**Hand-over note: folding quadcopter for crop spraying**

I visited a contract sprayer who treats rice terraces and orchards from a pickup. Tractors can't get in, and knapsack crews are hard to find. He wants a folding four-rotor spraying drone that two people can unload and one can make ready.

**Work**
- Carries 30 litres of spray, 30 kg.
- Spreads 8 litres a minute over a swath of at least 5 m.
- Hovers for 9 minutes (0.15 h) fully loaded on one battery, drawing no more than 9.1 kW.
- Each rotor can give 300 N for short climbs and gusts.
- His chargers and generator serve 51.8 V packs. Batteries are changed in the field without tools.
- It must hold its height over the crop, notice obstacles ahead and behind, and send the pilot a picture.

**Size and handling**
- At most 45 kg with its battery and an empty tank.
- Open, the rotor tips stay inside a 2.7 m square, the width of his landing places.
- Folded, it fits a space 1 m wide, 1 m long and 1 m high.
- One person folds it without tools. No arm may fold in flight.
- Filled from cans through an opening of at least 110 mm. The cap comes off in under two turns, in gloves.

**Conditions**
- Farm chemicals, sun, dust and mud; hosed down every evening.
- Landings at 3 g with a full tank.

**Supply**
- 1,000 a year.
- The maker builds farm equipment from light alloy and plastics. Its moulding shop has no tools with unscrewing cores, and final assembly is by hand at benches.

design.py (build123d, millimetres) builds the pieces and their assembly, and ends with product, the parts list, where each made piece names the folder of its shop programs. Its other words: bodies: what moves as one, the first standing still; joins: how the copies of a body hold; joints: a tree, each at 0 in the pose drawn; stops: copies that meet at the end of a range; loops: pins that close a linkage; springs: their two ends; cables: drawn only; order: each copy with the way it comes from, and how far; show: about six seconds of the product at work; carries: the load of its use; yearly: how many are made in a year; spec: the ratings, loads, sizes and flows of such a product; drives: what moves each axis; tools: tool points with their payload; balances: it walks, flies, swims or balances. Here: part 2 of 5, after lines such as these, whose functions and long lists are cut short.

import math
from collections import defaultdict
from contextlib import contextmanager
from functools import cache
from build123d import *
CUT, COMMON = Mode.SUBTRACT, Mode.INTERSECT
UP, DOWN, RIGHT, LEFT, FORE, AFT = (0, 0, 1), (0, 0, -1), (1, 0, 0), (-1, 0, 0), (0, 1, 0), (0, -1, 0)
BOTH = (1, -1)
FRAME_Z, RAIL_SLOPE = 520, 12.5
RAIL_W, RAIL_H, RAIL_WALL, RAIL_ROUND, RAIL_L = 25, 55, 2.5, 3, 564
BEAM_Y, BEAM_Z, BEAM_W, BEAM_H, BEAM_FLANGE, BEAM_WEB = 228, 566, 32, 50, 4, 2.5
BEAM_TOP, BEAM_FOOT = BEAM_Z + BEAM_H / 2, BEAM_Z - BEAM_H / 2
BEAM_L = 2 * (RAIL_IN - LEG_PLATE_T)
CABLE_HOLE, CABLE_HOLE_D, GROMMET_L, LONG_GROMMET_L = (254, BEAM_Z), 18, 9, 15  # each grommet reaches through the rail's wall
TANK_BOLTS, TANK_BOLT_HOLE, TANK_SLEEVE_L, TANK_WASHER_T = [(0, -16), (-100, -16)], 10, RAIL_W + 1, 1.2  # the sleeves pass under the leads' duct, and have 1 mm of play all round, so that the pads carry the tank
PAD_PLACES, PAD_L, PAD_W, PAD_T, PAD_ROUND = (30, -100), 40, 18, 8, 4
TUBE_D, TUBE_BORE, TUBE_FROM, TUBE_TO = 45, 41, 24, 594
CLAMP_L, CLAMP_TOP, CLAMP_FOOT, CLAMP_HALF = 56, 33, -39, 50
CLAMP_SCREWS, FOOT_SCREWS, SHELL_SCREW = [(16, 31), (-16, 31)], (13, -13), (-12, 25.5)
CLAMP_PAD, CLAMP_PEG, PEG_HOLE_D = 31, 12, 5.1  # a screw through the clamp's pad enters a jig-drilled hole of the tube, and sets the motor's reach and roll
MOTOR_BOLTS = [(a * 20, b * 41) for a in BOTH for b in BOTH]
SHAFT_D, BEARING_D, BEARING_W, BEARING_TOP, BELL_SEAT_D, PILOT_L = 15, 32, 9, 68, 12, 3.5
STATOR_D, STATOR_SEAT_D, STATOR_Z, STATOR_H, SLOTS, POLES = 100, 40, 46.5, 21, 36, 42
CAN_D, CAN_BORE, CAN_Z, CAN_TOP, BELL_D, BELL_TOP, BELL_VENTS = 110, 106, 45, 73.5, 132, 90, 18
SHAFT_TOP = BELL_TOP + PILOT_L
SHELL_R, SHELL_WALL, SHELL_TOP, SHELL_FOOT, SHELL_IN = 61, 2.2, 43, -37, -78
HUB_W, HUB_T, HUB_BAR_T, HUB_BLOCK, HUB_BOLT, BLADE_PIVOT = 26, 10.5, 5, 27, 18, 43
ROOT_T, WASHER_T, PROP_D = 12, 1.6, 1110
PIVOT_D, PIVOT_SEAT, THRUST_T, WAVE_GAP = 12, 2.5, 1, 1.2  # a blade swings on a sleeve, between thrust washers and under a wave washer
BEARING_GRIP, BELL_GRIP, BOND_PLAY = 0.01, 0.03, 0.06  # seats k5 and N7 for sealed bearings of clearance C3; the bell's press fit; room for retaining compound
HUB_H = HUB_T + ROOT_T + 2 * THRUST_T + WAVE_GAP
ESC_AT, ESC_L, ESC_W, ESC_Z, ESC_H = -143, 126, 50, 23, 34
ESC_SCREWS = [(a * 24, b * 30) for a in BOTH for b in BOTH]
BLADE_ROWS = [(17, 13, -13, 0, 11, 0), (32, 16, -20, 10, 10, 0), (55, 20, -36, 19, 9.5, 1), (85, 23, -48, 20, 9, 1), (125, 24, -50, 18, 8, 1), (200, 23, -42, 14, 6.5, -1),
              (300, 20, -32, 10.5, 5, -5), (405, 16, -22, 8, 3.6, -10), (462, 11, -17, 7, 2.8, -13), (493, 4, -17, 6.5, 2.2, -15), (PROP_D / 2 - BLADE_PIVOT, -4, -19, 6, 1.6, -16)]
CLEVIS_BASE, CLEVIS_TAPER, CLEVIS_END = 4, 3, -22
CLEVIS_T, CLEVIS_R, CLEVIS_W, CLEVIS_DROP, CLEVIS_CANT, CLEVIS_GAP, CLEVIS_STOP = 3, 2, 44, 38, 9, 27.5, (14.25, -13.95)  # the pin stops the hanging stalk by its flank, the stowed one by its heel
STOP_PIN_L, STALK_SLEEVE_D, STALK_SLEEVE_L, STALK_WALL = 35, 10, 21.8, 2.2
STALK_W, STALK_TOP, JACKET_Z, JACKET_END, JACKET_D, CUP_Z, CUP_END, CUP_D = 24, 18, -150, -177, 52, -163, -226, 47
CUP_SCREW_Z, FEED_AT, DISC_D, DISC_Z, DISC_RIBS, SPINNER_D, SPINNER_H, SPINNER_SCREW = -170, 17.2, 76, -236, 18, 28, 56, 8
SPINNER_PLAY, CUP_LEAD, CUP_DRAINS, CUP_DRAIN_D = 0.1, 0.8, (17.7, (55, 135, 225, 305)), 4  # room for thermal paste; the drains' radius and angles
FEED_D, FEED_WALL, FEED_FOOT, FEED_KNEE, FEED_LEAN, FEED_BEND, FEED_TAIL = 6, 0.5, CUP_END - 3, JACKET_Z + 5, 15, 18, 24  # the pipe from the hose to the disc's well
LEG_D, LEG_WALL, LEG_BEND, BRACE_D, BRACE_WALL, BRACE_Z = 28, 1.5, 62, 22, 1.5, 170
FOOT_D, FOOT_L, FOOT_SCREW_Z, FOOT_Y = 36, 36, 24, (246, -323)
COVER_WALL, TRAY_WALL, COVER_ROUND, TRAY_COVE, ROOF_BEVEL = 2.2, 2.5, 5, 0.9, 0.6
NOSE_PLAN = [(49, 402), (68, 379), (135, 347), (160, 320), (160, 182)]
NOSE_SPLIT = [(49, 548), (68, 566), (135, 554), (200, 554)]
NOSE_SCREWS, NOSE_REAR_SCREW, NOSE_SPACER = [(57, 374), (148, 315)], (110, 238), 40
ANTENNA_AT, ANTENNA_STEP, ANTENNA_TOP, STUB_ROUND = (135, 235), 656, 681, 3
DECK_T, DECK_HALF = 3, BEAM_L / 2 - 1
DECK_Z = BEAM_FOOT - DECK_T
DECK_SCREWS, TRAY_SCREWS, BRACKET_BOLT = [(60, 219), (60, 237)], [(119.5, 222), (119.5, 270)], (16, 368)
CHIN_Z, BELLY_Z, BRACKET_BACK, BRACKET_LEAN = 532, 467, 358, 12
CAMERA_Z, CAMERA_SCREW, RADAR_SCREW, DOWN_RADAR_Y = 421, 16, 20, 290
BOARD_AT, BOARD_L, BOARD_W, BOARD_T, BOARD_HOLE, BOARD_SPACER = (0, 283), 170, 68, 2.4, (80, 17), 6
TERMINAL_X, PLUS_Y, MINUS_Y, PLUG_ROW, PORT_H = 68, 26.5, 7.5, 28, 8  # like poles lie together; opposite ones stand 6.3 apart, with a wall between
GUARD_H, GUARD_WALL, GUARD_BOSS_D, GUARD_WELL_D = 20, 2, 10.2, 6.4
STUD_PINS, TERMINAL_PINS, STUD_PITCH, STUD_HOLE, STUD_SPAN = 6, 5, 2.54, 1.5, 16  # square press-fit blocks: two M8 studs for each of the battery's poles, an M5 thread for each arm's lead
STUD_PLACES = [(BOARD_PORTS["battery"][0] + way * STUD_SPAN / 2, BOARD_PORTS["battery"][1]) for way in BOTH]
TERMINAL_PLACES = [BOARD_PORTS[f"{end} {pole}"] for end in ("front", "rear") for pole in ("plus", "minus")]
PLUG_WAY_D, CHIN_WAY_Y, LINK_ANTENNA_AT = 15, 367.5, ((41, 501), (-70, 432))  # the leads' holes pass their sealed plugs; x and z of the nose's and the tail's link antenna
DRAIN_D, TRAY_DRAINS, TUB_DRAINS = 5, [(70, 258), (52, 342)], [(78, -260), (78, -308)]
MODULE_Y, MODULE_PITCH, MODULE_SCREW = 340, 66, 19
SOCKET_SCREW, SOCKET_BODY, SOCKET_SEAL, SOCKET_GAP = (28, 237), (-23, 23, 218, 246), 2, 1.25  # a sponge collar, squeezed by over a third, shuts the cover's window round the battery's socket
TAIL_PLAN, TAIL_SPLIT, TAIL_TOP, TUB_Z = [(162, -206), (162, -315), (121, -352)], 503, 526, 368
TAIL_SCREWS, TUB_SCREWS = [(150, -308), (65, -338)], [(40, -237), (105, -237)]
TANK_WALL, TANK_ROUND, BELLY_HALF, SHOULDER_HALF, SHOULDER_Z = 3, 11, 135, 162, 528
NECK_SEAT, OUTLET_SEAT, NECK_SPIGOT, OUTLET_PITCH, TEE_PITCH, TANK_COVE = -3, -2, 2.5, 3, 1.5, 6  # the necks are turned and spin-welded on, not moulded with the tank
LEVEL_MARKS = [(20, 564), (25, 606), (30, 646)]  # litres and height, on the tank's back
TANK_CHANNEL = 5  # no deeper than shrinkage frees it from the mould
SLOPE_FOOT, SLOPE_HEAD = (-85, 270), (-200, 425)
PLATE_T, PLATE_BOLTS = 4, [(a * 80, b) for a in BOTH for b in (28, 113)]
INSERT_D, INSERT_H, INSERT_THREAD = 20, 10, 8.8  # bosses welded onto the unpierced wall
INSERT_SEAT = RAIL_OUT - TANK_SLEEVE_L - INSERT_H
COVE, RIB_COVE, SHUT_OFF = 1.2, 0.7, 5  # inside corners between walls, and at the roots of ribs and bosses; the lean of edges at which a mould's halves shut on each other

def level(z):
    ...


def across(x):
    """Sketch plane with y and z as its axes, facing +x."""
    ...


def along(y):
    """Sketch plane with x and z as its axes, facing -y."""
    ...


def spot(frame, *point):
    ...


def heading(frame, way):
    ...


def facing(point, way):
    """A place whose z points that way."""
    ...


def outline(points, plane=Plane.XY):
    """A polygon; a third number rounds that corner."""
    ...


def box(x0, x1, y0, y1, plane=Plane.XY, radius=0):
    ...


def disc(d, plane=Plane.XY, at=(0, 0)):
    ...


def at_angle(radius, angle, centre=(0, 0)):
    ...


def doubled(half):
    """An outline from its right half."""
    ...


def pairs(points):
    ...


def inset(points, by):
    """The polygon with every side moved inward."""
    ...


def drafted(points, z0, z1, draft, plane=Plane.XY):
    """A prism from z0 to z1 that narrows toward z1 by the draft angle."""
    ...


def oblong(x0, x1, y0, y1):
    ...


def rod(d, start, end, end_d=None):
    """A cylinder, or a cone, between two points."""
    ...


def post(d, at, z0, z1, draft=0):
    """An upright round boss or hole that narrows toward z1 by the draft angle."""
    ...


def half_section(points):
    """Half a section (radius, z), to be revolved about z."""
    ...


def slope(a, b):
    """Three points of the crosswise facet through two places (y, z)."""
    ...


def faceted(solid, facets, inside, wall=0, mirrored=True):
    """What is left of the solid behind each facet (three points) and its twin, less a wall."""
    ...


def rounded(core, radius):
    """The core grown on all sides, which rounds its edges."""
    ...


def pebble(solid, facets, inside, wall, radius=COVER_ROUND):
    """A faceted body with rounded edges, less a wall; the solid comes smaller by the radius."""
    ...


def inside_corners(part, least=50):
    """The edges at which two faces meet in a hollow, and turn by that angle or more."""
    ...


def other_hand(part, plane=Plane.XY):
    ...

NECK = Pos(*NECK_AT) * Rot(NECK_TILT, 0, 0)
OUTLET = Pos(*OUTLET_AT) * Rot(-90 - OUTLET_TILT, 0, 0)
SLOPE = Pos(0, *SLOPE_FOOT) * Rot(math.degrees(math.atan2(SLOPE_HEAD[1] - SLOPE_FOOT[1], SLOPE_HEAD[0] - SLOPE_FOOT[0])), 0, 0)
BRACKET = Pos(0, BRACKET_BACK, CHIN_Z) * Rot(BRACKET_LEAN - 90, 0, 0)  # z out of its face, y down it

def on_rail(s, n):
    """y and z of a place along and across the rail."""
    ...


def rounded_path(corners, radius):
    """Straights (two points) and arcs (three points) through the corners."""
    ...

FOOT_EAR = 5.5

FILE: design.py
@cache
def make_foot(moulded=False):
    """A slit rubber shoe; y runs along the skid."""
    with BuildPart() as foot:
        extrude(disc(FOOT_D, along(0)), FOOT_L / 2, both=True)
        extrude(outline([(-FOOT_L / 2, 10), (FOOT_L / 2, 10), (9, FOOT_SCREW_Z + 7, 3), (-9, FOOT_SCREW_Z + 7, 3)], across(0)), FOOT_EAR, both=True)
        for y in (-7.5, 7.5):
            extrude(outline(doubled([(FOOT_EAR, FOOT_SCREW_Z + 5), (FOOT_D / 2 - 2, 7)]), along(y)), 1.3, both=True)
        extrude(disc(LEG_D, along(0)), FOOT_L, both=True, mode=CUT)
        extrude(box(-1.2, 1.2, 0, 40, along(0)), FOOT_L, both=True, mode=CUT)
        if not moulded:
            extrude(disc(4.5, across(0), (0, FOOT_SCREW_Z)), FOOT_EAR, both=True, mode=CUT)
    return foot.part


# ---------------------------------------------------------------- drive
CLAMP_EAR, CLAMP_DECK, CLAMP_SLIT, CLAMP_EYE = 7, 5, 3, 22


def clamp_section():
    """A ring between the motor's platform and a foot."""
    ring, under = TUBE_D / 2 + 3, CLAMP_TOP - CLAMP_DECK
    with BuildSketch() as profile:
        add([disc(2 * ring), box(20, 36, -CLAMP_EAR, CLAMP_EAR, radius=1), box(-CLAMP_PAD, -20, -5.5, 5.5, radius=1)])
        add(outline(doubled([(CLAMP_HALF, CLAMP_TOP), (CLAMP_HALF, 20), (CLAMP_HALF - 4, 20), (CLAMP_HALF - 4, under), (19, under), (19, 15), (16, 15), (16, under)])))
        add(outline(doubled([(14, CLAMP_FOOT), (14, -20), (11, -20), (11, CLAMP_FOOT + CLAMP_DECK)])))
        add(disc(TUBE_D + 0.2), mode=CUT)
    return profile.sketch


def clamp_holes():
    """Where, which way, how deep, diameter, tapped."""
    holes = [((x, y, CLAMP_TOP), DOWN, CLAMP_DECK, 5.5, False) for x, y in MOTOR_BOLTS]
    holes += [((x, y, -CLAMP_EAR), UP, CLAMP_EAR - CLAMP_SLIT / 2, 4.5, False) for x, y in CLAMP_SCREWS] + [((x, y, CLAMP_SLIT / 2), UP, CLAMP_EAR - CLAMP_SLIT / 2, 4, True) for x, y in CLAMP_SCREWS]
    holes += [((way * CLAMP_PEG, -CLAMP_PAD, 0), FORE, CLAMP_PAD - TUBE_D / 2 + 0.5, 5, True) for way in BOTH]
    return holes + [((x, 0, CLAMP_FOOT), UP, CLAMP_DECK, 4, True) for x in FOOT_SCREWS] + [((SHELL_SCREW[0], way * CLAMP_HALF, SHELL_SCREW[1]), (0, -way, 0), 4, 4, True) for way in BOTH]


@cache
def make_motor_clamp():
    with BuildPart() as clamp:
        extrude(Plane.YZ * clamp_section(), CLAMP_L / 2, dir=RIGHT, both=True)
        extrude(box(0, 40, -CLAMP_SLIT / 2, CLAMP_SLIT / 2, across(0)), CLAMP_L, both=True, mode=CUT)
        add(post(CLAMP_EYE, (0, 0), CLAMP_TOP, CLAMP_TOP - CLAMP_DECK), mode=CUT)
        for at, way, depth, d, _ in clamp_holes():
            add(rod(d, at, Vector(at) + Vector(way) * depth), mode=CUT)
    return clamp.part


def shell_body(wall):
    """One side of the grey motor housing: a round collar over a keel."""
    radius, middle = SHELL_R - wall, (0, 10, 10)
    with BuildPart() as plan:
        extrude(disc(2 * radius, level(-50)), 100)
        extrude(outline(inset([(SHELL_IN, 0), (SHELL_IN + 0.7, 30), at_angle(SHELL_R - 0.5, 116), (0, 30), (0, -30), at_angle(SHELL_R - 0.5, -116), (SHELL_IN + 0.7, -30)], wall), level(-50)), 100)
    facets = [((0, SHELL_R + 1, 20), (10, SHELL_R + 1, 20), (0, 24, SHELL_FOOT)), ((SHELL_IN, 0, 24), (SHELL_IN + 1, 40, 24), (-42, 0, SHELL_FOOT)), ((SHELL_R, 0, 14), (SHELL_R - 1, 40, 14), (56, 0, SHELL_FOOT)),
              ((0, 0, SHELL_TOP), (10, 0, SHELL_TOP), (0, 60, SHELL_TOP - 1)), ((0, 0, SHELL_FOOT), (10, 0, SHELL_FOOT), (0, 60, SHELL_FOOT + 1))]
    return faceted(plan.part.solid(), facets, middle, wall, mirrored=False)


def shell_openings():
    """For the motor and the tube; for the phase leads; and in the keel for the clamp's foot, the hose and the motor's cooling air."""
    windows = [((-90, -70, 24.5, 37), 11), ((-39, 52, -45, -30), 18)]
    return [post(CAN_BORE - 1, (0, 0), CLAMP_TOP + 2, BELL_TOP), rod(TUBE_D + 0.6, (ESC_AT, 0, 0), (-35, 0, 0)), *(drafted(oblong(*sides), 1, -depth, SHUT_OFF, Plane.XZ) for sides, depth in windows)]


@cache
def make_motor_shell_a():
    x, z = SHELL_SCREW
    room = shell_body(SHELL_WALL).split(Plane.XZ.offset(5), Keep.BOTTOM).solid()
    with BuildPart() as shell:
        add(shell_body(0))
        add(room.fillet(COVE, room.edges().filter_by_position(Axis.Y, 0, SHELL_R)), mode=CUT)
        add(rod(12.4, (x, CLAMP_HALF, z), (x, SHELL_R, z), 13) & shell_body(SHELL_WALL / 2))
        fillet(inside_corners(shell.part), RIB_COVE)
        add(rod(8.2, (x, CLAMP_HALF + SHELL_WALL, z), (x, SHELL_R + 1, z), 8.8), mode=CUT)
        add(rod(4.5, (x, CLAMP_HALF - 1, z), (x, SHELL_R, z)), mode=CUT)
        add(shell_openings(), mode=CUT)
        split(bisect_by=Plane.XZ, keep=Keep.BOTTOM)
    return shell.part


@cache
def make_motor_shell_b():
    return other_hand(make_motor_shell_a(), Plane.XZ)


CARRIER_D, CARRIER_FLANGE, CARRIER_BOSS_TOP, CARRIER_LIP = 104, 3.5, 42, 2
AIR_WINDOW, AIR_ANGLES = [(27, -5), (44, -9), (45.5, 0), (44, 9), (27, 5)], (-35, 0, 35, 145, 215)  # beside the clamp's platform
LEAD_SLOT = [(-27, -5), (-37, -12), (-56, -13), (-56, 13), (-37, 12), (-27, 5)]  # right through the flange: the phase leads come in under the shells' roof, which keeps them from the magnet ring


def carrier_seats():
    """What the lathe leaves of the bearing tube: the bore from below, and the stator's seat from above."""
    top = BEARING_TOP + CARRIER_LIP
    return [(BEARING_D / 2 + 0.5, CLAMP_TOP), (BEARING_D / 2 - BEARING_GRIP, CLAMP_TOP + 0.5), (BEARING_D / 2 - BEARING_GRIP, BEARING_TOP), (14, BEARING_TOP), (14, top)], [(STATOR_SEAT_D / 2 - 0.5, top), (STATOR_SEAT_D / 2, top - 0.5), (STATOR_SEAT_D / 2, STATOR_Z), (22.3, STATOR_Z)]


@cache
def make_stator_carrier(cast=False):
    """A dished flange with the bearing tube; cooling air rises through its windows into the windings."""
    bore, seat = carrier_seats()
    top, dish = BEARING_TOP + CARRIER_LIP, CLAMP_TOP + CARRIER_FLANGE
    if cast:
        bore, seat = [(15.7, CLAMP_TOP), (15, BEARING_TOP - 0.5), (13.5, BEARING_TOP - 0.5), (13.4, top)], [(20.4, top), (20.8, STATOR_Z + 0.5), (22.28, STATOR_Z + 0.5)]
    with BuildPart() as carrier:
        revolve(half_section([*bore, *seat, (22.6, dish + 1), (23.6, dish), (48, dish), (49, dish + 1), (49.3, CAN_Z - 1), (51.7, CAN_Z - 1), (CARRIER_D / 2, CLAMP_TOP)]), Axis.Z)
        for at in MOTOR_BOLTS:
            add(post(10, at, dish - 1, CARRIER_BOSS_TOP, 2))
            add(post(3.9, at, CLAMP_TOP, CARRIER_BOSS_TOP, 2) if cast else post(5, at, CLAMP_TOP, CARRIER_BOSS_TOP), mode=CUT)
        add(drafted(LEAD_SLOT, CLAMP_TOP, CAN_Z, -2), mode=CUT)
        add([Rot(0, 0, angle) * drafted(AIR_WINDOW, CLAMP_TOP, dish + 0.5, -5) for angle in AIR_ANGLES], mode=CUT)
    return carrier.part


BELL_FLAT, BELL_RIM_Z, BELL_BOSS, BELL_SPIGOT, BELL_FOOT_D, BELL_STOCK = 31, 74, BELL_TOP - 13, BEARING_TOP, 20, 0.4


def bell_vents():
    """Between the fan's blades: a gap in the spigot, and a notch in the rim."""
    ways = [drafted(oblong(48, 57.5, -5, 5), BELL_SPIGOT - 1, 81.8, 3), drafted(oblong(BELL_D / 2 - 5, BELL_D / 2 + 2, -6, 6), BELL_RIM_Z - 1, BELL_RIM_Z + 4.5, 4)]
    return [Rot(0, 0, 360 * (k + 0.5) / BELL_VENTS) * way for k in range(BELL_VENTS) for way in ways]


def bell_seats():
    """The turned faces: the bore on the shaft, and the spigot for the magnet ring."""
    return [(BELL_SEAT_D / 2, BELL_TOP), (BELL_SEAT_D / 2, BEARING_TOP + 0.5), (BELL_SEAT_D / 2 + 0.5, BEARING_TOP)], [(CAN_BORE / 2 - 0.5, BELL_SPIGOT), (CAN_BORE / 2, BELL_SPIGOT + 0.5), (CAN_BORE / 2, CAN_TOP), (CAN_D / 2, CAN_TOP)]


@cache
def make_rotor_bell(cast=False):
    """The motor's cap, whose boss stands on the upper bearing's inner ring. It is a radial fan: its blades draw air up through the stator, and throw it out between the spigot's posts."""
    rim, skin, foot = BELL_D / 2, 2.5, BEARING_TOP - BELL_STOCK * cast
    bore, spigot = bell_seats()
    if cast:
        bore, spigot = [(5.2, BELL_TOP), (5.7, foot)], [(53.3, BELL_SPIGOT), (53.4, CAN_TOP - BELL_STOCK), (CAN_D / 2, CAN_TOP - BELL_STOCK)]
    under_roof = Solid.extrude(outline([(0, 70), (53, 70), (53, 84.2), (BELL_FLAT, 88), (0, 88)], along(-2)), (0, 4, 0))
    with BuildPart() as bell:
        revolve(half_section([*bore, (BELL_FOOT_D / 2, foot), (10.6, BELL_TOP - 4.5), (11.6, BELL_TOP - 3.5), (BELL_FLAT, BELL_TOP - 3.5), (50, 83.6), (50.8, BELL_SPIGOT), *spigot, (55.4, 82.3), (rim - 2.8, 80.4), (rim - 2.3, BELL_RIM_Z), (rim, BELL_RIM_Z), (rim - 0.3, 81.5), (rim - 1.5, 80.4 + skin), (BELL_FLAT, BELL_TOP)]), Axis.Z)
        rib, blade = (drafted(oblong(start, 52, -1.4, 1.4), BELL_TOP - 2, end, 2) & under_roof for start, end in ((9, BELL_BOSS + 0.5), (BELL_FLAT + 1, BELL_RIM_Z + 1)))
        add([Rot(0, 0, 360 * k / BELL_VENTS) * (blade if k % 3 else rib) for k in range(BELL_VENTS)])
        add(bell_vents(), mode=CUT)
        for way in BOTH:
            add(post(12, (way * HUB_BOLT, 0), BELL_TOP - 2, BELL_BOSS, 2))
            add(post(4.8, (way * HUB_BOLT, 0), BELL_BOSS, BELL_TOP, 2) if cast else post(6, (way * HUB_BOLT, 0), BELL_BOSS, BELL_TOP), mode=CUT)
    return bell.part


SHAFT_TAP = 14
SHAFT_STEP, SPACER_H = BEARING_TOP - 0.5, BEARING_TOP - CLAMP_TOP - 2 * BEARING_W
MOTOR_SHAFT = [(0, SHAFT_TOP), (BELL_SEAT_D / 2 - 0.5, SHAFT_TOP), (BELL_SEAT_D / 2 - 0.01, SHAFT_TOP - 0.5), (BELL_SEAT_D / 2 - 0.01, BELL_TOP - 0.5), ((BELL_SEAT_D + BELL_GRIP) / 2, BELL_TOP - 1), ((BELL_SEAT_D + BELL_GRIP) / 2, SHAFT_STEP),
               (SHAFT_D / 2 - 0.4, SHAFT_STEP), ((SHAFT_D + BEARING_GRIP) / 2, SHAFT_STEP - 0.4), ((SHAFT_D + BEARING_GRIP) / 2, CLAMP_TOP), (9.5, CLAMP_TOP), (9.5, CLAMP_TOP - 3), (0, CLAMP_TOP - 3)]
BEARING_SPACER = [(14, 0), (BEARING_D / 2 - 0.05, 0), (BEARING_D / 2 - 0.05, SPACER_H), (14, SPACER_H)]
INNER_SPACER = [(SHAFT_D / 2 + 0.125, 0), (9.3, 0), (9.6, 0.3), (9.6, SPACER_H - 0.3), (9.3, SPACER_H), (SHAFT_D / 2 + 0.125, SPACER_H)]


@cache
def make_motor_shaft():
    """Its head carries the thrust into the lower bearing, and its tip centres the propeller. The screw in it clamps hub, bell, inner rings and their spacer as one stack."""
    with BuildPart() as shaft:
        revolve(half_section(MOTOR_SHAFT), Axis.Z)
        add([post(6, (0, 0), SHAFT_TOP, SHAFT_TOP - SHAFT_TAP), post(5, (0, 0), SHAFT_TOP, SHAFT_TOP - SHAFT_TAP - 3)], mode=CUT)
    return shaft.part


@cache
def make_bearing_spacer():
    with BuildPart() as spacer:
        revolve(half_section(BEARING_SPACER), Axis.Z)
    return spacer.part


@cache
def make_inner_spacer():
    """Takes the forces of pressing and clamping from one inner ring to the other, past the balls."""
    with BuildPart() as spacer:
        revolve(half_section(INNER_SPACER), Axis.Z)
    return spacer.part


HUB_RECESS_D, HUB_RECESS, HUB_ROUND, HUB_PILOT, HUB_WAIST = 12, 13, 4, PILOT_L + 0.5, 19
HUB_POCKET_L, HUB_POCKET_DEEP, HUB_POCKET_Z, HUB_POCKET_H, HUB_POCKET_R = 14, 3.5, 12, 8, 12


def hub_pockets():
    """The sunk panel in each side of the block."""
    return [box(-HUB_POCKET_L / 2 - HUB_POCKET_R, HUB_POCKET_L / 2 + HUB_POCKET_R, *sorted((way * (HUB_W / 2 - HUB_POCKET_DEEP), way * 50)), level(HUB_POCKET_Z), HUB_POCKET_R) for way in BOTH]


@cache
def make_propeller_hub():
    """The lower bar and the block between the blades; its bore sits on the shaft's tip, and the shaft's screw lies in its recess."""
    with BuildPart() as hub:
        with BuildSketch():
            SlotCenterToCenter(2 * BLADE_PIVOT, HUB_W)
        extrude(amount=HUB_T)
        extrude(box(-HUB_BLOCK, HUB_BLOCK, -HUB_W / 2, HUB_W / 2, radius=HUB_ROUND), HUB_H)
        extrude(hub_pockets(), HUB_POCKET_H, dir=UP, mode=CUT)
        add([post(HUB_RECESS_D, (0, 0), HUB_H, HUB_H - HUB_RECESS), post(6.6, (0, 0), 0, HUB_H), post(BELL_SEAT_D, (0, 0), 0, HUB_PILOT)], mode=CUT)
        for way in BOTH:
            add([post(6.6, (way * HUB_BOLT, 0), 0, HUB_H), post(8, (way * BLADE_PIVOT, 0), 0, HUB_T), post(PIVOT_D, (way * BLADE_PIVOT, 0), HUB_T - PIVOT_SEAT, HUB_T)], mode=CUT)
    return hub.part


HUB_BAR_HOLES = [(way * x, d) for x, d in ((HUB_BOLT, 6.6), (BLADE_PIVOT, PIVOT_D + 0.1)) for way in BOTH]


@cache
def make_hub_bar():
    """Waisted between the blades' eyes."""
    with BuildPart() as bar:
        with BuildSketch():
            SlotCenterToCenter(2 * BLADE_PIVOT, HUB_W)
            for way in BOTH:
                add(outline(doubled([(BLADE_PIVOT - 2, way * (HUB_W / 2 + 2)), (HUB_BLOCK - 3, way * HUB_WAIST / 2, 20)])), mode=CUT)
            for x, d in HUB_BAR_HOLES:
                with Locations((x, 0)):
                    Circle(d / 2, mode=CUT)
        extrude(amount=HUB_BAR_T)
    return bar.part


PIVOT_L = PIVOT_SEAT + HUB_H - HUB_T + HUB_BAR_T
BLADE_SLEEVE = [(4.25, 0), (PIVOT_D / 2 - 0.35, 0), (PIVOT_D / 2 - 0.03, 0.3), (PIVOT_D / 2 - 0.03, PIVOT_L - 0.3), (PIVOT_D / 2 - 0.35, PIVOT_L), (4.25, PIVOT_L)]


@cache
def make_blade_sleeve():
    """Carries a blade's pull of 5.8 kN into hub and bar; its screw is drawn tight on it."""
    with BuildPart() as sleeve:
        revolve(half_section(BLADE_SLEEVE), Axis.Z)
    return sleeve.part


def aerofoil(x, lead, trail, pitch, thick, rise):
    """A cambered section across the blade at x; its leading edge lies toward +y."""
    lift, shares = math.tan(math.radians(pitch)), (1, 0.8, 0.6, 0.4, 0.2, 0.07, 0.015)
    half = lambda t: thick * (1.4845 * math.sqrt(t) - 0.63 * t - 1.758 * t ** 2 + 1.4215 * t ** 3 - 0.518 * t ** 4) + 0.35 * t
    place = lambda t, way: Vector(x, (y := lead + (trail - lead) * t), rise + y * lift + 0.14 * (lead - trail) * t * (1 - t) * min(pitch / 6, 1) + way * half(t))
    points = [place(t, 1) for t in shares] + [place(0, 0)] + [place(t, -1) for t in shares[::-1]]
    return Wire([Edge.make_spline(points, parameters=list(range(len(points)))), Edge.make_line(points[-1], points[0])])

@cache
def make_anticlockwise_blade():
    with BuildPart() as blade:
        add(Solid.make_loft([aerofoil(*row) for row in BLADE_ROWS]))
        extrude(outline([(-HUB_W / 2, -HUB_W / 2, 12.9), (21, -HUB_W / 2 - 1.5), (21, HUB_W / 2 + 1), (-HUB_W / 2, HUB_W / 2, 12.5)]), ROOT_T / 2, both=True)
        add(post(PIVOT_D + 0.15, (0, 0), -ROOT_T, ROOT_T), mode=CUT)
    return blade.part


@cache
def make_clockwise_blade():
    return other_hand(make_anticlockwise_blade(), Plane.XZ)


SADDLE_TOP, SADDLE_BOSS = 16, (5, 1.5)


@cache
def make_controller_saddle():
    """A strap under the tube, drawn up against the speed controller by four screws."""
    wall, radius = 2.5, TUBE_D / 2
    outer = [(-radius - wall - 0.3, SADDLE_TOP), (-radius - wall, -radius - wall, radius + wall - 0.5), (radius + wall, -radius - wall, radius + wall - 0.5), (radius + wall + 0.3, SADDLE_TOP)]
    with BuildPart() as saddle:
        extrude(outline(outer, across(0)), 32, both=True)
        add(drafted(oblong(-30, 30, -40, 40), SADDLE_TOP, -30, 8), mode=COMMON)
        for way in BOTH:  # the pad on each flank runs up to the rim
            add(drafted(oblong(-SADDLE_BOSS[0], SADDLE_BOSS[0], *sorted((way * radius, way * (radius + wall + SADDLE_BOSS[1])))), SADDLE_TOP, -4, 1))
        for x, y in ESC_SCREWS:
            add(post(7.6, (x, y), SADDLE_TOP, 3, 1))
            add(drafted(oblong(x - 1.2, x + 1.2, *sorted((y * 0.8, y))), SADDLE_TOP, 4, 1))
            add(post(2.9, (x, y), SADDLE_TOP, 3, 0.6), mode=CUT)
        extrude(disc(TUBE_D, across(0)), 40, both=True, mode=CUT)
        extrude(outline(doubled([(radius, 0), (radius + 0.3, SADDLE_TOP)]), across(0)), 40, both=True, mode=CUT)
    return saddle.part


# ---------------------------------------------------------------- atomizer
CLEVIS_PIVOT = Rot(-CLEVIS_CANT, 0, 0) * Pos(0, 0, -CLEVIS_DROP)
CHEEK_HOLES = [(0, 0, 6.4)] + [(*at, 4) for at in pairs([CLEVIS_STOP])]  # one clevis serves both sides


def clevis_section():
    """A channel whose cheeks lean, so that the disc hangs behind the rotor's shaft."""
    cant, down = math.radians(CLEVIS_CANT), heading(CLEVIS_PIVOT, DOWN) * 70
    with BuildSketch() as profile:
        for half, z, radius, mode in ((CLEVIS_GAP / 2 + CLEVIS_T, 0, CLEVIS_R + 1, Mode.ADD), (CLEVIS_GAP / 2, -CLEVIS_BASE, CLEVIS_R, CUT)):
            a, b = ((way * half + z * math.sin(cant)) / math.cos(cant) for way in BOTH)
            add(outline([(a, z, radius), (b, z, radius), (b + down.Y, z + down.Z), (a + down.Y, z + down.Z)]), mode=mode)
        add(Rot(0, 0, -CLEVIS_CANT) * box(-30, 30, -90, CLEVIS_END - CLEVIS_DROP), mode=CUT)
    return profile.sketch


@cache
def make_stalk_clevis():
    with BuildPart() as clevis:
        extrude(Plane.YZ * clevis_section(), CLEVIS_W / 2, dir=RIGHT, both=True)
        extrude(outline(doubled([(CLEVIS_W / 2, 0), (CLEVIS_W / 2 - 70 * math.tan(math.radians(CLEVIS_TAPER)), -70)]), along(0)), 40, both=True, mode=COMMON)
        add([CLEVIS_PIVOT * rod(d, (x, -30, z), (x, 30, z)) for x, z, d in CHEEK_HOLES], mode=CUT)
        for x in FOOT_SCREWS:
            add(post(4.5, (x, 0), 0, -CLEVIS_BASE), mode=CUT)
    return clevis.part


def stalk_body(wall):
    half = STALK_W / 2 - wall
    rows = [(STALK_TOP + wall, half - 0.1, half - 0.1), (-70, half + 0.8, half + 0.8), (JACKET_Z - 3, half + 1.6, half + 9)]
    with BuildPart() as body:
        loft([box(-x, x, -y, y, level(z), 5 - wall) for z, x, y in rows], ruled=True)
        add(post(JACKET_D - 2 * wall, (0, 0), JACKET_END - wall, JACKET_Z - wall, 0.6))
    return body.part


@cache
def make_atomizer_stalk(moulded=False):
    """A hollow stem that flares into the motor's jacket; the feed pipe stands between its fins, and the motor's lead runs up inside."""
    with BuildPart() as stalk:
        add(stalk_body(0))
        for x, y in ((1, 6.5), (1, -6.5), (-1, 6.5), (-1, -6.5)):
            add(drafted(oblong(*sorted((x * 8, x * 26)), y - 1.6, y + 1.6), JACKET_Z - 1, -75, 0.55) & Solid.extrude(outline(doubled([(24, JACKET_Z - 1), (11, -76)]), along(-20)), (0, 40, 0)))
        add(stalk_body(STALK_WALL), mode=CUT)
        fillet([edge for edge in inside_corners(stalk.part) if edge.length > 4], RIB_COVE)
        add(post(FEED_D + 0.3, (FEED_AT, 0), JACKET_Z + 0.5, JACKET_Z - 3), mode=CUT)
        if not moulded:
            add([rod(6.2, (0, -20, 0), (0, 0, 0)), rod(STALK_SLEEVE_D + 0.1, (0, 0, 0), (0, 20, 0))], mode=CUT)
            add(rod(2.4, (0, -30, CUP_SCREW_Z), (0, 30, CUP_SCREW_Z)), mode=CUT)
    return stalk.part


@cache
def make_atomizer_cup(cast=False):
    """The motor's heat sink: its bored ribs hold the can in thermal paste, and the feed pipe lies in gap filler between two of them. The liquid takes 2 W/K and the downwash 0.7,
    so 38 W of loss warm the motor by under 20 K. Air passes and water drains between the ribs; the pipe is bonded into the spout under the floor."""
    wall, floor, tip, rim = 2, SPINNER_Z, SPINNER_D / 2 - 0.9, CUP_D / 2
    ribs = [oblong(-2.6, 2.6, *sorted((way * tip, way * rim))) for way in BOTH] + [oblong(12, rim, *sorted((way * (FEED_D / 2 + 0.4), way * (FEED_D / 2 + 3.8)))) for way in BOTH] + [oblong(-rim, -tip, -2, 2)]
    with BuildPart() as cup:
        add(post(CUP_D, (0, 0), CUP_Z, CUP_END, 0.55))
        add(post(CUP_D - 2 * wall, (0, 0), CUP_Z, floor, 1), mode=CUT)
        add(post(FEED_D + 4.4, (FEED_AT, 0), CUP_END, FEED_FOOT - 1.5, 1))
        add([drafted(rib, floor, CUP_Z - 1, 0.6) & post(CUP_D - wall, (0, 0), CUP_Z, CUP_END, 0.55) for rib in ribs])
        add([post(FEED_D + 0.1, (FEED_AT, 0), FEED_FOOT, floor, -1), post(FEED_D - FEED_WALL, (FEED_AT, 0), FEED_FOOT - 1.5, FEED_FOOT, -2), post(9, (0, 0), CUP_END, floor, -2)], mode=CUT)
        add([post(CUP_DRAIN_D, at_angle(CUP_DRAINS[0], angle), CUP_END, floor, -2) for angle in CUP_DRAINS[1]], mode=CUT)
        add([post(3.3, (0, way * SPINNER_SCREW), CUP_END, floor, -2) for way in BOTH], mode=CUT)
        if not cast:
            add([post(SPINNER_D + SPINNER_PLAY, (0, 0), floor, CUP_Z), post(SPINNER_D + SPINNER_PLAY + 2 * CUP_LEAD, (0, 0), CUP_Z - 1, CUP_Z - 1 - CUP_LEAD, 45)], mode=CUT)
            add(rod(1.8, (0, -CUP_D, CUP_SCREW_Z), (0, CUP_D, CUP_SCREW_Z)), mode=CUT)
    return cup.part


FEED_END = Pos(FEED_AT, 0, FEED_KNEE) * Rot(0, FEED_LEAN, 0) * Pos(0, 0, FEED_TAIL)


def feed_corners():
    return [Vector(FEED_AT, 0, FEED_FOOT), Vector(FEED_AT, 0, FEED_KNEE), FEED_END.position]


@cache
def make_feed_pipe():
    """Takes the liquid past the motor; its end leans out from the stalk, where the hose's clip can be reached."""
    corners = feed_corners()
    path = Wire([Edge.make_line(*run) if len(run) == 2 else Edge.make_three_point_arc(*run) for run in rounded_path(corners, FEED_BEND)])
    with BuildPart() as pipe:
        with BuildSketch(Plane(corners[0])):
            Circle(FEED_D / 2)
            Circle(FEED_D / 2 - FEED_WALL, mode=CUT)
        sweep(path=path)
    return pipe.part


def disc_seat():
    """A light press fit on the motor's 5 mm shaft and its flat; a lock nut keeps it there."""
    return (disc(4.94) - box(1.97, 3, -3, 3)).face()


@cache
def make_spray_disc(moulded=False):
    """A well in the middle, and ribs that fling the liquid off the rim."""
    rim = DISC_D / 2
    with BuildPart() as spinner:
        revolve(half_section([(0, DISC_Z - 2), (21, DISC_Z - 2), (rim, DISC_Z + 1), (rim - 0.04, DISC_Z + 3), (21, DISC_Z), (4.6, DISC_Z), (4.4, DISC_Z + 7), (0, DISC_Z + 7)]), Axis.Z)
        rib = drafted(oblong(23, rim - 1, -0.7, 0.7), DISC_Z - 1, DISC_Z + 5, 1) & Solid.extrude(outline([(22, DISC_Z - 0.8), (rim, DISC_Z + 2), (rim, DISC_Z + 6), (22, DISC_Z + 6)], along(-1)), (0, 2, 0))
        add([Rot(0, 0, 360 * k / DISC_RIBS) * rib for k in range(DISC_RIBS)])
        add(post(4.1, (-0.25, 0), DISC_Z - 2, DISC_Z + 7, -0.7) if moulded else Solid.extrude(Pos(0, 0, DISC_Z - 2) * disc_seat(), (0, 0, 9)), mode=CUT)
    return spinner.part


# ---------------------------------------------------------------- nose
NOSE_INSIDE = (0, 280, 540)
NOSE_SHELF, TRAY_BACK = 612, 284


def nose_body(wall):
    """The faceted roof with its hollowed ridge, lamp bump, battery notch and antenna stubs."""
    blank = drafted(inset(doubled(NOSE_PLAN), COVER_ROUND - 0.5), 520, 680, 0.8)
    crest = [((402, 578), (345, 622)), ((345, 622), (285, 658)), ((285, 658), (200, 662))]
    roof = pebble(blank, [((68, 379, 586), (135, 347, 582), (99, 262, 646)), ((135, 347, 580.5), (160, 320, 584), (160, 272, 616)), ((99, 262, 647), (160, 272, 623), (160, 182, 618)), slope((200, 652), (300, 652)), slope((236, 648), (182, 619))]
                  + [slope(*((y, z - 4) for y, z in line)) for line in crest[:2]], NOSE_INSIDE, wall)
    ridge = pebble(blank, [slope(*line) for line in crest] + [((47, 402, 578), (53, 330, 631), (68, 379, 585)), ((58, 330, 626), (60, 270, 660), (72, 270, 648)), slope((250, 500), (245, 660))], NOSE_INSIDE, wall)
    bump = pebble(blank, [slope((377, 598), (367, 625)), slope((367, 625), (330, 628)), ((24, 366, 625), (24, 330, 628), (32, 366, 605)), slope((325, 600), (326, 630)), slope((300, 575), (400, 575))], (0, 350, 600), wall)
    scoop = faceted(Solid.make_box(200, 100, 100, Plane((-100, 340, 560))), [slope((396, 582), (370, 592)), slope((376, 594), (368, 620)), ((31, 396, 582), (27, 372, 592), (37, 396, 600))], (0, 390, 620), -wall)
    valley = faceted(Solid.make_box(200, 100, 100, Plane((-100, 260, 600))), [slope((352, 618), (285, 655.5)), ((33, 352, 618), (42, 285, 655.5), (50, 285, 659.5))], (0, 300, 690), -wall)
    with BuildPart() as nose:
        add([roof, ridge])
        add([scoop, valley], mode=CUT)
        add(bump)
        add(drafted(inset(doubled([(126, 213), (134, 181), (134, 160)]), -wall - 0.5), 690, 500, 0.6), mode=CUT)
        add(drafted(inset(doubled([(52, 255), (106, 215), (114, 195), (114, 170)]), -wall), NOSE_SHELF - wall, 690, -12), mode=CUT)
        for at in pairs([ANTENNA_AT]):
            for d, foot, top in ((41, 605, ANTENNA_STEP), (31, ANTENNA_STEP - 6, ANTENNA_TOP)):
                stub = post(d - 2 * wall, at, foot, top - wall, 2)
                add(stub.fillet(STUB_ROUND - wall, stub.faces().sort_by(Axis.Z)[-1].edges()))
    return nose.part


def below_split(lift=0):
    """All that lies under the zigzag seam between the nose's cover and its tray."""
    return Solid.extrude(outline(doubled([(x, z + lift) for x, z in NOSE_SPLIT] + [(NOSE_SPLIT[-1][0], 400)]), along(100)), (0, 400, 0))


GASKET_T, GASKET_FREE = 1, 1.5  # sponge, squeezed by a third


def nose_wells():
    """Where the cover's screws stand, and the tops of their spacers."""
    return [(at, BEAM_FOOT + NOSE_SPACER) for at in pairs(NOSE_SCREWS)] + [(at, BEAM_TOP + NOSE_SPACER) for at in pairs([NOSE_REAR_SCREW])]


def under_nose_cover():
    with BuildPart() as under:
        add(below_split(GASKET_T))
        extrude(outline([(150, 500), on_rail(-RAIL_L / 2 + 450, RAIL_H / 2 + GASKET_T), on_rail(RAIL_L / 2 + 5, RAIL_H / 2 + GASKET_T), (296, 556), (296, 500)], across(0)), NOSE_SPLIT[-1][0], both=True)
        add(drafted(oblong(-123, 123, 206, 250), BEAM_TOP + GASKET_T, 620, -SHUT_OFF), mode=CUT)
    return under.part


def round_socket(by, z):
    """The outline of the battery socket's body, grown on all sides."""
    x0, x1, y0, y1 = SOCKET_BODY
    return box(x0 - by, x1 + by, y0 - by, y1 + by, level(z), 3 + by)


def socket_window():
    return Solid.extrude(round_socket(SOCKET_GAP, NOSE_SHELF - COVER_WALL - 0.5), (0, 0, COVER_WALL + 1.5))


@cache
def make_nose_cover():
    outside = nose_body(0)
    with BuildPart() as wells:
        for at, z in nose_wells():
            add(post(10, at, z, z + 40, -1))
        add(nose_body(COVER_WALL / 2), mode=COMMON)
    with BuildPart() as cover:
        add(outside)
        add([nose_body(COVER_WALL), under_nose_cover()], mode=CUT)
        add(wells.part)
        corners = inside_corners(cover.part)
        at_back = corners.filter_by_position(Axis.Y, 0, 215.5).filter_by_position(Axis.Z, NOSE_SHELF - 10, ANTENNA_STEP)
        fillet([edge for edge in corners if edge in at_back or edge.is_closed or abs(edge.center().X) < 1 or abs(edge.center().Z - NOSE_SHELF) < 0.1], COVE)  # stubs, wells and the battery's notch
        chamfer(inside_corners(cover.part).sort_by(SortBy.LENGTH)[-2:], ROOF_BEVEL)  # where the notch's flanks meet the roof
        for at, z in nose_wells():
            add([post(6.4, at, z + COVER_WALL, z + 40, -1), post(3.4, at, z, z + COVER_WALL)], mode=CUT)
        add(socket_window(), mode=CUT)
    return cover.part


def tray_body(wall):
    """The black chin and the belly under the deck."""
    plan = doubled(NOSE_PLAN[:4] + [(NOSE_PLAN[3][0], TRAY_BACK)])
    chin = pebble(drafted(inset(plan, COVER_ROUND - 0.3), 580, 490, 0.8), [((68, 379, 502), (135, 347, 514), (160, 290, 523)), slope((300, 502), (400, 502))], (0, 330, 560), wall)
    belly = pebble(drafted(inset(doubled([(64, BRACKET_BACK - 0.5), (114, 318), (114, 211)]), COVER_ROUND), 578, BELLY_Z + COVER_ROUND, 1), [slope((212, 500), (250, BELLY_Z)), ((114, 250, 490), (114, 300, 490), (98, 300, BELLY_Z))], (0, 290, 540), wall)
    with BuildPart() as tray:
        add(chin)
        extrude(outline(inset(doubled([(49, CHIN_Z), (75, 490)]), -wall), along(BRACKET_BACK - 2 - wall)), -60, mode=CUT)
        add(belly)
    return tray.part


def tray_mouth():
    """Room for the deck and the beam."""
    return drafted(oblong(-DECK_HALF - 1, DECK_HALF + 1, 200, TRAY_BACK + 5), DECK_Z, DECK_Z + 60, -SHUT_OFF)


@cache
def make_nose_tray():
    with BuildPart() as panel:  # the sunk panel on each cheek
        run = Vector(NOSE_PLAN[2]) - Vector(NOSE_PLAN[1])
        cheek = Plane(Plane((*NOSE_PLAN[1], NOSE_SPLIT[1][1]), x_dir=run, z_dir=run.cross(Vector(UP))).location * Rot(-0.8, 0, 0))
        extrude(outline([(8, -76), (12, -47), (56, -27), (66, -76)], cheek.offset(-2)), 3.1)
    with BuildPart() as tray:
        add(tray_body(0))
        for way in BOTH:
            add(drafted(oblong(*sorted((way * 108, way * DECK_HALF)), 215, TRAY_BACK + 1), DECK_Z, DECK_Z - 3, 1))
        add(tray_body(TRAY_WALL), mode=CUT)
        add(below_split(), mode=COMMON)
        add(tray_mouth(), mode=CUT)
        fillet(inside_corners(tray.part).filter_by_position(Axis.X, 1 - DECK_HALF, DECK_HALF - 1), TRAY_COVE)
        add([panel.part, panel.part.mirror(Plane.YZ)], mode=CUT)
        for at in pairs([BRACKET_BOLT]):
            add(post(9, at, CHIN_Z + 1, DECK_Z, 1))
            add(post(4.5, at, CHIN_Z, DECK_Z), mode=CUT)
        for screw, d in zip(TRAY_SCREWS, (4.5, 3.4)):
            add([post(d, at, DECK_Z - 3, DECK_Z) for at in pairs([screw])], mode=CUT)
        for x, d in ((RADAR_SCREW, 3.4), (-RADAR_SCREW, 3.4), (0, PLUG_WAY_D)):
            add(post(d, (x, DOWN_RADAR_Y), BELLY_Z, BELLY_Z + 3), mode=CUT)
        add(post(PLUG_WAY_D, (0, CHIN_WAY_Y), CHIN_Z, CHIN_Z + 3), mode=CUT)
        add([post(DRAIN_D, at, BELLY_Z, BELLY_Z + 3) for at in pairs(TRAY_DRAINS)], mode=CUT)
    return tray.part


@cache
def make_nose_gasket():
    """Follows the seam round the front of the nose."""
    plan = doubled(NOSE_PLAN[:4] + [(NOSE_PLAN[3][0], 200)])
    with BuildPart() as gasket:
        outer, inner = (outline([(*p, COVER_ROUND - by) for p in inset(plan, by)], level(540)) for by in (0.3, 2.3))
        extrude(outer - inner, 40, dir=UP)
        add(below_split(GASKET_FREE), mode=COMMON)
        add(below_split(), mode=CUT)
        split(bisect_by=along(292), keep=Keep.BOTTOM)
    return gasket.part


@cache
def make_socket_gasket():
    with BuildPart() as gasket:
        extrude(round_socket(SOCKET_SEAL, NOSE_SHELF - 4.5) - round_socket(0, NOSE_SHELF - 4.5), 5, dir=UP)
    return gasket.part


# Sponge strips shut the bay behind and below: the cover's edge on beam and rails, its notch beside each rail, and the deck's edge and corner at each leg socket
SPONGES = {"Beam gasket": (246, 5, GASKET_FREE), "Rail gasket": (24, 90, GASKET_FREE), "Notch seal": (15, 35, 12), "Deck gasket": (GASKET_FREE, 57, DECK_T), "Corner seal": (14, 20, 22)}


@cache
def make_sponge(name):
    with BuildPart() as sponge:
        Box(*SPONGES[name], align=(Align.CENTER, Align.MIN, Align.MIN))
    return sponge.part


DECK_PLAN = doubled([(42, 392, 5), (62, 377, 5), (130, 343, 5), (153, 318, 5), (153, 290), (DECK_HALF, 290), (DECK_HALF, 212)])
DECK_WINDOWS = [(-9, 9, 360, 384), (-100, -88, 250, 300), (88, 100, 250, 300), (-30, 30, 262, 294)]


def deck_holes():
    """x, y, diameter, tapped."""
    board = [(BOARD_AT[0] + a * BOARD_HOLE[0], BOARD_AT[1] + b * BOARD_HOLE[1]) for a in BOTH for b in BOTH]
    modules = [(k * MODULE_PITCH + way * MODULE_SCREW, MODULE_Y) for k in (-1, 0, 1) for way in BOTH]
    return [(*at, 4.5, False) for at in pairs(DECK_SCREWS + TRAY_SCREWS[:1] + [BRACKET_BOLT])] + [(*at, 3, True) for at in pairs(TRAY_SCREWS[1:] + NOSE_SCREWS) + board] + [(*at, 3.4, False) for at in modules]


@cache
def make_electronics_deck():
    with BuildPart() as deck:
        with BuildSketch():
            add(outline(DECK_PLAN))
            add([box(*window, radius=4) for window in DECK_WINDOWS] + [disc(d, at=(x, y)) for x, y, d, _ in deck_holes()], mode=CUT)
        extrude(amount=DECK_T)
    return deck.part


@cache
def make_distribution_board():
    with BuildPart() as board:
        with BuildSketch():
            Rectangle(BOARD_L, BOARD_W)
            with GridLocations(2 * BOARD_HOLE[0], 2 * BOARD_HOLE[1], 2, 2):
                Circle(1.6, mode=CUT)
            for blocks, pins in ((STUD_PLACES, STUD_PINS), (TERMINAL_PLACES, TERMINAL_PINS)):
                with Locations(pairs(blocks)), GridLocations(STUD_PITCH, STUD_PITCH, pins, pins):
                    Circle(STUD_HOLE / 2, mode=CUT)
        extrude(amount=BOARD_T)
    return board.part


TERMINAL_HALF = STUD_PITCH * TERMINAL_PINS / 2
GUARD_BACK, GUARD_SIDE = TERMINAL_X - TERMINAL_HALF - 0.75 - GUARD_WALL, PLUS_Y + TERMINAL_HALF + 0.75 + GUARD_WALL


@cache
def make_terminal_guard():
    """Walls between the poles of two arms' terminals. Each plus lug lies in a channel, between a wall and a boss that keep it from turning, and the two minus lugs share the channel between the bosses; the board's screws lie sunk in the bosses."""
    wall, end, half = GUARD_WALL, BOARD_L / 2 + 1, TERMINAL_HALF + 0.25
    with BuildPart() as guard:
        add(drafted(oblong(GUARD_BACK, end, -GUARD_SIDE, GUARD_SIDE), 0, GUARD_H, 0.6))
        add(drafted(oblong(GUARD_BACK + wall, end + 1, wall - GUARD_SIDE, GUARD_SIDE - wall), wall, GUARD_H + 1, -0.6), mode=CUT)
        for way in BOTH:
            at = (BOARD_HOLE[0], way * BOARD_HOLE[1])
            add([drafted(oblong(GUARD_BACK + wall / 2, at[0], at[1] - 1.1, at[1] + 1.1), wall, GUARD_H, 0.6), post(GUARD_BOSS_D, at, wall, GUARD_H, 0.6)])
            add([post(GUARD_WELL_D, at, wall, GUARD_H, -0.6), post(3.3, at, 0, wall)], mode=CUT)
            extrude(box(TERMINAL_X - half, TERMINAL_X + half, way * PLUS_Y - half, way * PLUS_Y + half), wall, mode=CUT)
        extrude(box(TERMINAL_X - half, TERMINAL_X + half, -MINUS_Y - half, MINUS_Y + half), wall, mode=CUT)
    return guard.part


BRACKET_HALF, BRACKET_FACE, BRACKET_L, BRACKET_RADAR, BRACKET_WALL = 31, 20, 90, 54, 2.4


def seen_from_bracket(plane):
    return Plane(BRACKET.inverse() * plane.location)


def bracket_room(wall):
    """The hollow behind the face; the roof is thicker, for its inserts."""
    with BuildPart() as room:
        add(drafted(oblong(wall - BRACKET_HALF, BRACKET_HALF - wall, -20, BRACKET_L - wall), -30, BRACKET_FACE - wall, 0.8))
        split(bisect_by=seen_from_bracket(level(CHIN_Z - wall - 1.8)), keep=Keep.BOTTOM)
    return room.part


@cache
def make_camera_bracket(moulded=False):
    """A ribbed plate under the chin for the forward radar, with a tab for the camera."""
    wall, top, back = BRACKET_WALL, seen_from_bracket(level(CHIN_Z)), seen_from_bracket(along(BRACKET_BACK))
    with BuildPart() as tab:
        add(drafted(oblong(-24, 24, BRACKET_L - 2, BRACKET_L + 27), -30, 0, 1))
        split(bisect_by=back.offset(-3.5), keep=Keep.TOP)
    with BuildPart() as bracket:
        add(drafted(oblong(-BRACKET_HALF, BRACKET_HALF, -20, BRACKET_L), -30, BRACKET_FACE + 1.5, 0.8))
        for column in range(3):
            for row in range(4):
                add(drafted(oblong(-28.5 + 19.6 * column, -10.7 + 19.6 * column, 4 + 20 * row, 22.2 + 20 * row), BRACKET_FACE + 2, BRACKET_FACE, 2), mode=CUT)
        add([tab.part, *(post(9, (way * RADAR_SCREW, BRACKET_RADAR), BRACKET_FACE - 1, BRACKET_FACE + 1.5, 2) for way in BOTH)])
        add(bracket_room(wall), mode=CUT)
        split(bisect_by=top, keep=Keep.BOTTOM)
        split(bisect_by=back, keep=Keep.BOTTOM)
        fillet(inside_corners(bracket.part).filter_by_position(Axis.Z, -BRACKET_L, BRACKET_FACE - 1), COVE)
        for x, d in ((RADAR_SCREW, 3.4), (-RADAR_SCREW, 3.4), (0, PLUG_WAY_D)):
            add(post(d, (x, BRACKET_RADAR), BRACKET_FACE - wall, BRACKET_FACE + 1.5), mode=CUT)
        if not moulded:
            for at, way, d in bracket_holes():
                add(rod(d, at - way * 0.5, at + way * 4.5), mode=CUT)
    return bracket.part


def bracket_holes():
    """Drilled holes: where, which way, diameter."""
    holes = [((*at, CHIN_Z), DOWN, 5) for at in pairs([BRACKET_BOLT])] + [((0, CHIN_WAY_Y, CHIN_Z), DOWN, PLUG_WAY_D)] + [((way * CAMERA_SCREW, BRACKET_BACK, CAMERA_Z), FORE, 3.4) for way in BOTH]
    return [(spot(BRACKET.inverse(), *at), heading(BRACKET.inverse(), way), d) for at, way, d in holes]


# ---------------------------------------------------------------- tail
TAIL_SEAT, TUB_BACK, TUB_FRONT, TAIL_RADAR_Z, CONTROLLER_AT = 512, -326, -BEAM_Y - BEAM_W / 2 - COVE, 430, (40, -286)


TUB_DRAFT, TUB_WAY_Z, TUB_WAY_D, TUB_HALF = 1, 388, 18, BEAM_L / 2 - 2
TAIL_RADAR = Pos(0, TUB_BACK, TAIL_SPLIT + 2) * Rot(90 + TUB_DRAFT, 0, 0) * Pos(0, TAIL_RADAR_Z - TAIL_SPLIT - 2)  # z out of the tub's back


def tail_body(wall):
    plan = drafted(inset(doubled(TAIL_PLAN), COVER_ROUND - 0.3), TAIL_SPLIT - 8, TAIL_TOP - COVER_ROUND, 2)
    return pebble(plan, [((162, -206, 519), (162, -315, 519), (150, -260, TAIL_TOP)), ((162, -315, 517), (121, -352, 517), (130, -325, TAIL_TOP)), slope((-352, 515), (-322, TAIL_TOP))], (0, -280, 505), wall)


@cache
def make_tail_cover():
    """Its skirt, and a rib under its roof, press the gasket onto the tub's rim all round."""
    seat, edge = TAIL_SEAT, TAIL_SPLIT + GASKET_T
    rim = doubled([(TUB_HALF - 3, TUB_FRONT - 0.3), (TUB_HALF - 0.3, TUB_FRONT - 3), (TUB_HALF - 0.3, -TRAY_BACK - 0.3), (170, -TRAY_BACK - 0.3), (170, -370)])
    with BuildPart() as wells:
        add(drafted(rim, edge, TAIL_TOP, -0.55))
        add(drafted(inset(rim, 1.6), edge - 1, TAIL_TOP + 1, 0.55), mode=CUT)
        for at in pairs(TAIL_SCREWS):
            add(post(10, at, seat, TAIL_TOP, -1))
        add(tail_body(COVER_WALL / 2), mode=COMMON)
    with BuildPart() as cover:
        add(tail_body(0))
        add(tail_body(COVER_WALL), mode=CUT)
        split(bisect_by=level(edge), keep=Keep.TOP)
        add(wells.part)
        fillet(inside_corners(cover.part), RIB_COVE)
        for at in pairs(TAIL_SCREWS):
            add([post(6.2, at, seat + COVER_WALL, TAIL_TOP + 1, -1), post(3.2, at, seat, seat + COVER_WALL)], mode=CUT)
    return cover.part


def tub_body(wall):
    rim = drafted(inset(doubled([(162, -TRAY_BACK), *TAIL_PLAN[1:]]), COVER_ROUND), TAIL_SPLIT + 1, 462 + COVER_ROUND, 2)
    well = drafted(inset(doubled([(TUB_HALF, TUB_FRONT), (TUB_HALF, -305), (104, TUB_BACK)]), COVER_ROUND), TAIL_SPLIT + 2, TUB_Z + COVER_ROUND, TUB_DRAFT)
    with BuildPart() as tub:
        add([pebble(rim, [], None, wall), pebble(well, [((TUB_HALF, -260, 440), (TUB_HALF, -300, 440), (98, -300, TUB_Z))], (0, -280, 450), wall)])
    return tub.part


TUB_WAYS = [((0, TUB_FRONT, TUB_WAY_Z), AFT, TUB_WAY_D)] + [((way * TUB_HALF, -CABLE_HOLE[0] - 2, 2 * FRAME_Z - BEAM_Z), (-way, 0, 0), 12) for way in BOTH] + [(spot(TAIL_RADAR, x, 0, 0), heading(TAIL_RADAR, DOWN), d) for x, d in ((RADAR_SCREW, 3.4), (-RADAR_SCREW, 3.4), (0, PLUG_WAY_D))]


@cache
def make_tail_gasket():
    """Follows the tub's rim."""
    with BuildPart() as gasket:
        add(tub_body(0.3))
        add(tub_body(2.3), mode=CUT)
        extrude(box(-170, 170, -360, -240, level(TAIL_SPLIT)), GASKET_FREE, mode=COMMON)
    return gasket.part


@cache
def make_tail_tub(moulded=False):
    """Holds the spray controller, and hangs on the rear beam by its lip."""
    wall, beam_top = TRAY_WALL, 2 * FRAME_Z - BEAM_FOOT
    with BuildPart() as tub:
        add(tub_body(0))
        add(drafted(oblong(-116, 116, TUB_FRONT - 2, TUB_FRONT + 16), TAIL_SPLIT, beam_top, 1))
        add(tub_body(wall), mode=CUT)
        split(bisect_by=level(TAIL_SPLIT), keep=Keep.BOTTOM)
        fillet(inside_corners(tub.part), COVE)
        add([post(7.6, at, 463, TAIL_SEAT, 0.6) for at in pairs(TAIL_SCREWS)])
        fillet(tub.edges(Select.NEW), RIB_COVE)
        for at in pairs(TAIL_SCREWS):
            add([post(2.45, at, TAIL_SEAT, TAIL_SEAT - 13, 0.6), post(4.4, at, 461, TAIL_SEAT - 15, 0.6)], mode=CUT)
        for at in pairs(TUB_SCREWS):
            add(post(4.5, at, beam_top, TAIL_SPLIT), mode=CUT)
        for at in pairs([CONTROLLER_AT]):
            add(post(3.4, at, TUB_Z, TUB_Z + wall), mode=CUT)
        add([post(DRAIN_D, at, TUB_Z, TUB_Z + wall) for at in pairs(TUB_DRAINS)], mode=CUT)
        if not moulded:
            for at, way, d in TUB_WAYS:
                add(rod(d, at, Vector(at) + Vector(way) * 6), mode=CUT)
    return tub.part


# ---------------------------------------------------------------- tank
TANK_CROWN = [(-313, 656), (0, 726), (56, 726), (98, 684)]
TANK_BACK = [TANK_CROWN[0], (-303, SHOULDER_Z)]
PANEL_ROUND = 10
SHOULDER_RECESS = [(-34, 600), (-44, 613), (-228, 611), (-228, 556), (-120, 553), (-40, 575)]
BELLY_RECESSES = [[(-18, 320), (-18, 375), (-114, 375), (-78, 320)], [(-18, 405), (-18, 452), (-150, 430), (-135, 405)]]


def channel(path, floor, mouth, depth):
    """A groove along the middle of the tank, through places (y, z) of its surface."""
    ring = path + [(path[0][0], path[-1][1])]
    deep, proud = (inset(ring, by)[:-1] for by in (depth, -6))
    return Solid.make_loft([Wire.make_polygon([(-floor, *a), (floor, *a), (mouth, *b), (-mouth, *b)]) for a, b in zip(deep, proud)], ruled=True)


def sunk_panel(corners, way, half, depth):
    """In the flank on that side, with walls at 45 degrees that blend into each other and into its floor."""
    floor = half - depth + PANEL_ROUND
    return rounded(drafted(inset(corners, PANEL_ROUND * math.tan(math.pi / 8)), way * (floor + depth), way * floor, 45, Plane.YZ), PANEL_ROUND)

def tank_dents():
    """The panels and the bosses' seats in the flanks, and the channel over the shoulders; the breast has none."""
    flanks = [sunk_panel(SHOULDER_RECESS, way, SHOULDER_HALF, 8) for way in BOTH]
    flanks += [sunk_panel(recess, way, BELLY_HALF, 6) for way in BOTH for recess in BELLY_RECESSES]
    flanks += [rod(INSERT_D + 4, (way * INSERT_SEAT, *on_rail(*at)), (way * (BELLY_HALF + 1), *on_rail(*at)), INSERT_D + 16) for way in BOTH for at in TANK_BOLTS]
    return [*flanks, channel([(-130, 697), *TANK_CROWN[1:], (98, 560)], 34, 60, TANK_CHANNEL)]


@cache
def tank_body():
    """Shoulders that overhang the rails, a belly between them, the filler neck's seat and the sump."""
    upright = lambda half, z0, z1: Solid.extrude(outline(inset(doubled(half), TANK_ROUND), level(z0 + TANK_ROUND)), (0, 0, z1 - z0 - 2 * TANK_ROUND))
    under, crown = [on_rail(s, RAIL_H / 2 + PAD_T) for s in (100, -100)], TANK_CROWN
    shoulder = pebble(upright([(122, 98), (SHOULDER_HALF, 46), (SHOULDER_HALF, -272), (114, -313)], SHOULDER_Z, 726),
                      [slope(*under), slope(*crown[2:]), slope(*crown[:2]), slope(*TANK_BACK), ((SHOULDER_HALF, 30, 712), (110, 0, 726), (SHOULDER_HALF, -272, 645))], (0, -100, 620), 0, TANK_ROUND)
    belly = pebble(upright([(112, 52), (BELLY_HALF, 26), (BELLY_HALF, -184), (118, SLOPE_HEAD[0])], 220, 620),
                   [slope((54, 300), (20, 240)), slope(SLOPE_FOOT, SLOPE_HEAD), ((BELLY_HALF, 20, 270), (BELLY_HALF, -85, 276), (40, 20, 240)), slope((20, 238), (-85, 250))], (0, -40, 400), 0, TANK_ROUND)
    breast = pebble(upright([(80, 93), (96, 40), (96, -30)], 220, 610), [slope((93, 328), (32, 240)), ((100, 20, 262), (100, -85, 270), (40, 20, 238)), slope((20, 236), (-85, 256))], (0, 0, 400), 0, TANK_ROUND)
    with BuildPart() as tank:
        add(shoulder)
        add(belly)
        fillet(tank.edges(Select.NEW), TANK_COVE)
        add([breast, drafted(doubled([(74, -220), (76, -306)]), 650, 668, 45)])
        add(tank_dents(), mode=CUT)
        for frame, shape in ((NECK, [(0, -70), (102, -70), (82, NECK_SEAT - 10), (72, NECK_SEAT), (0, NECK_SEAT)]), (OUTLET, [(0, -90), (24, -90), (40, -22), (38, OUTLET_SEAT - 8), (30, OUTLET_SEAT), (0, OUTLET_SEAT)])):
            add(frame * Solid.revolve(half_section(shape), 360, Axis.Z))
    return tank.part


def tank_inserts():
    """Each boss's place, with z out of the tank's wall. They are welded on in a fixture that holds the tank by its shoulders, and so sets their faces and pitch."""
    return [facing((way * INSERT_SEAT, *on_rail(*at)), (way, 0, 0)) for way in BOTH for at in TANK_BOLTS] + [SLOPE * Pos(*at) for at in PLATE_BOLTS]


def level_marks():
    """Raised ticks; the long one is the rated load."""
    (y0, z0), (y1, z1) = TANK_BACK
    back = Pos(0, y0, z0) * Rot(math.degrees(math.atan2(z0 - z1, y0 - y1)), 0, 0)
    return [back * Pos(0, z - z0) * drafted(oblong(-half, half, -2.5, 2.5), -0.5, 0.7, 45) for litres, z in LEVEL_MARKS for half in [50 if litres == 30 else 20]]
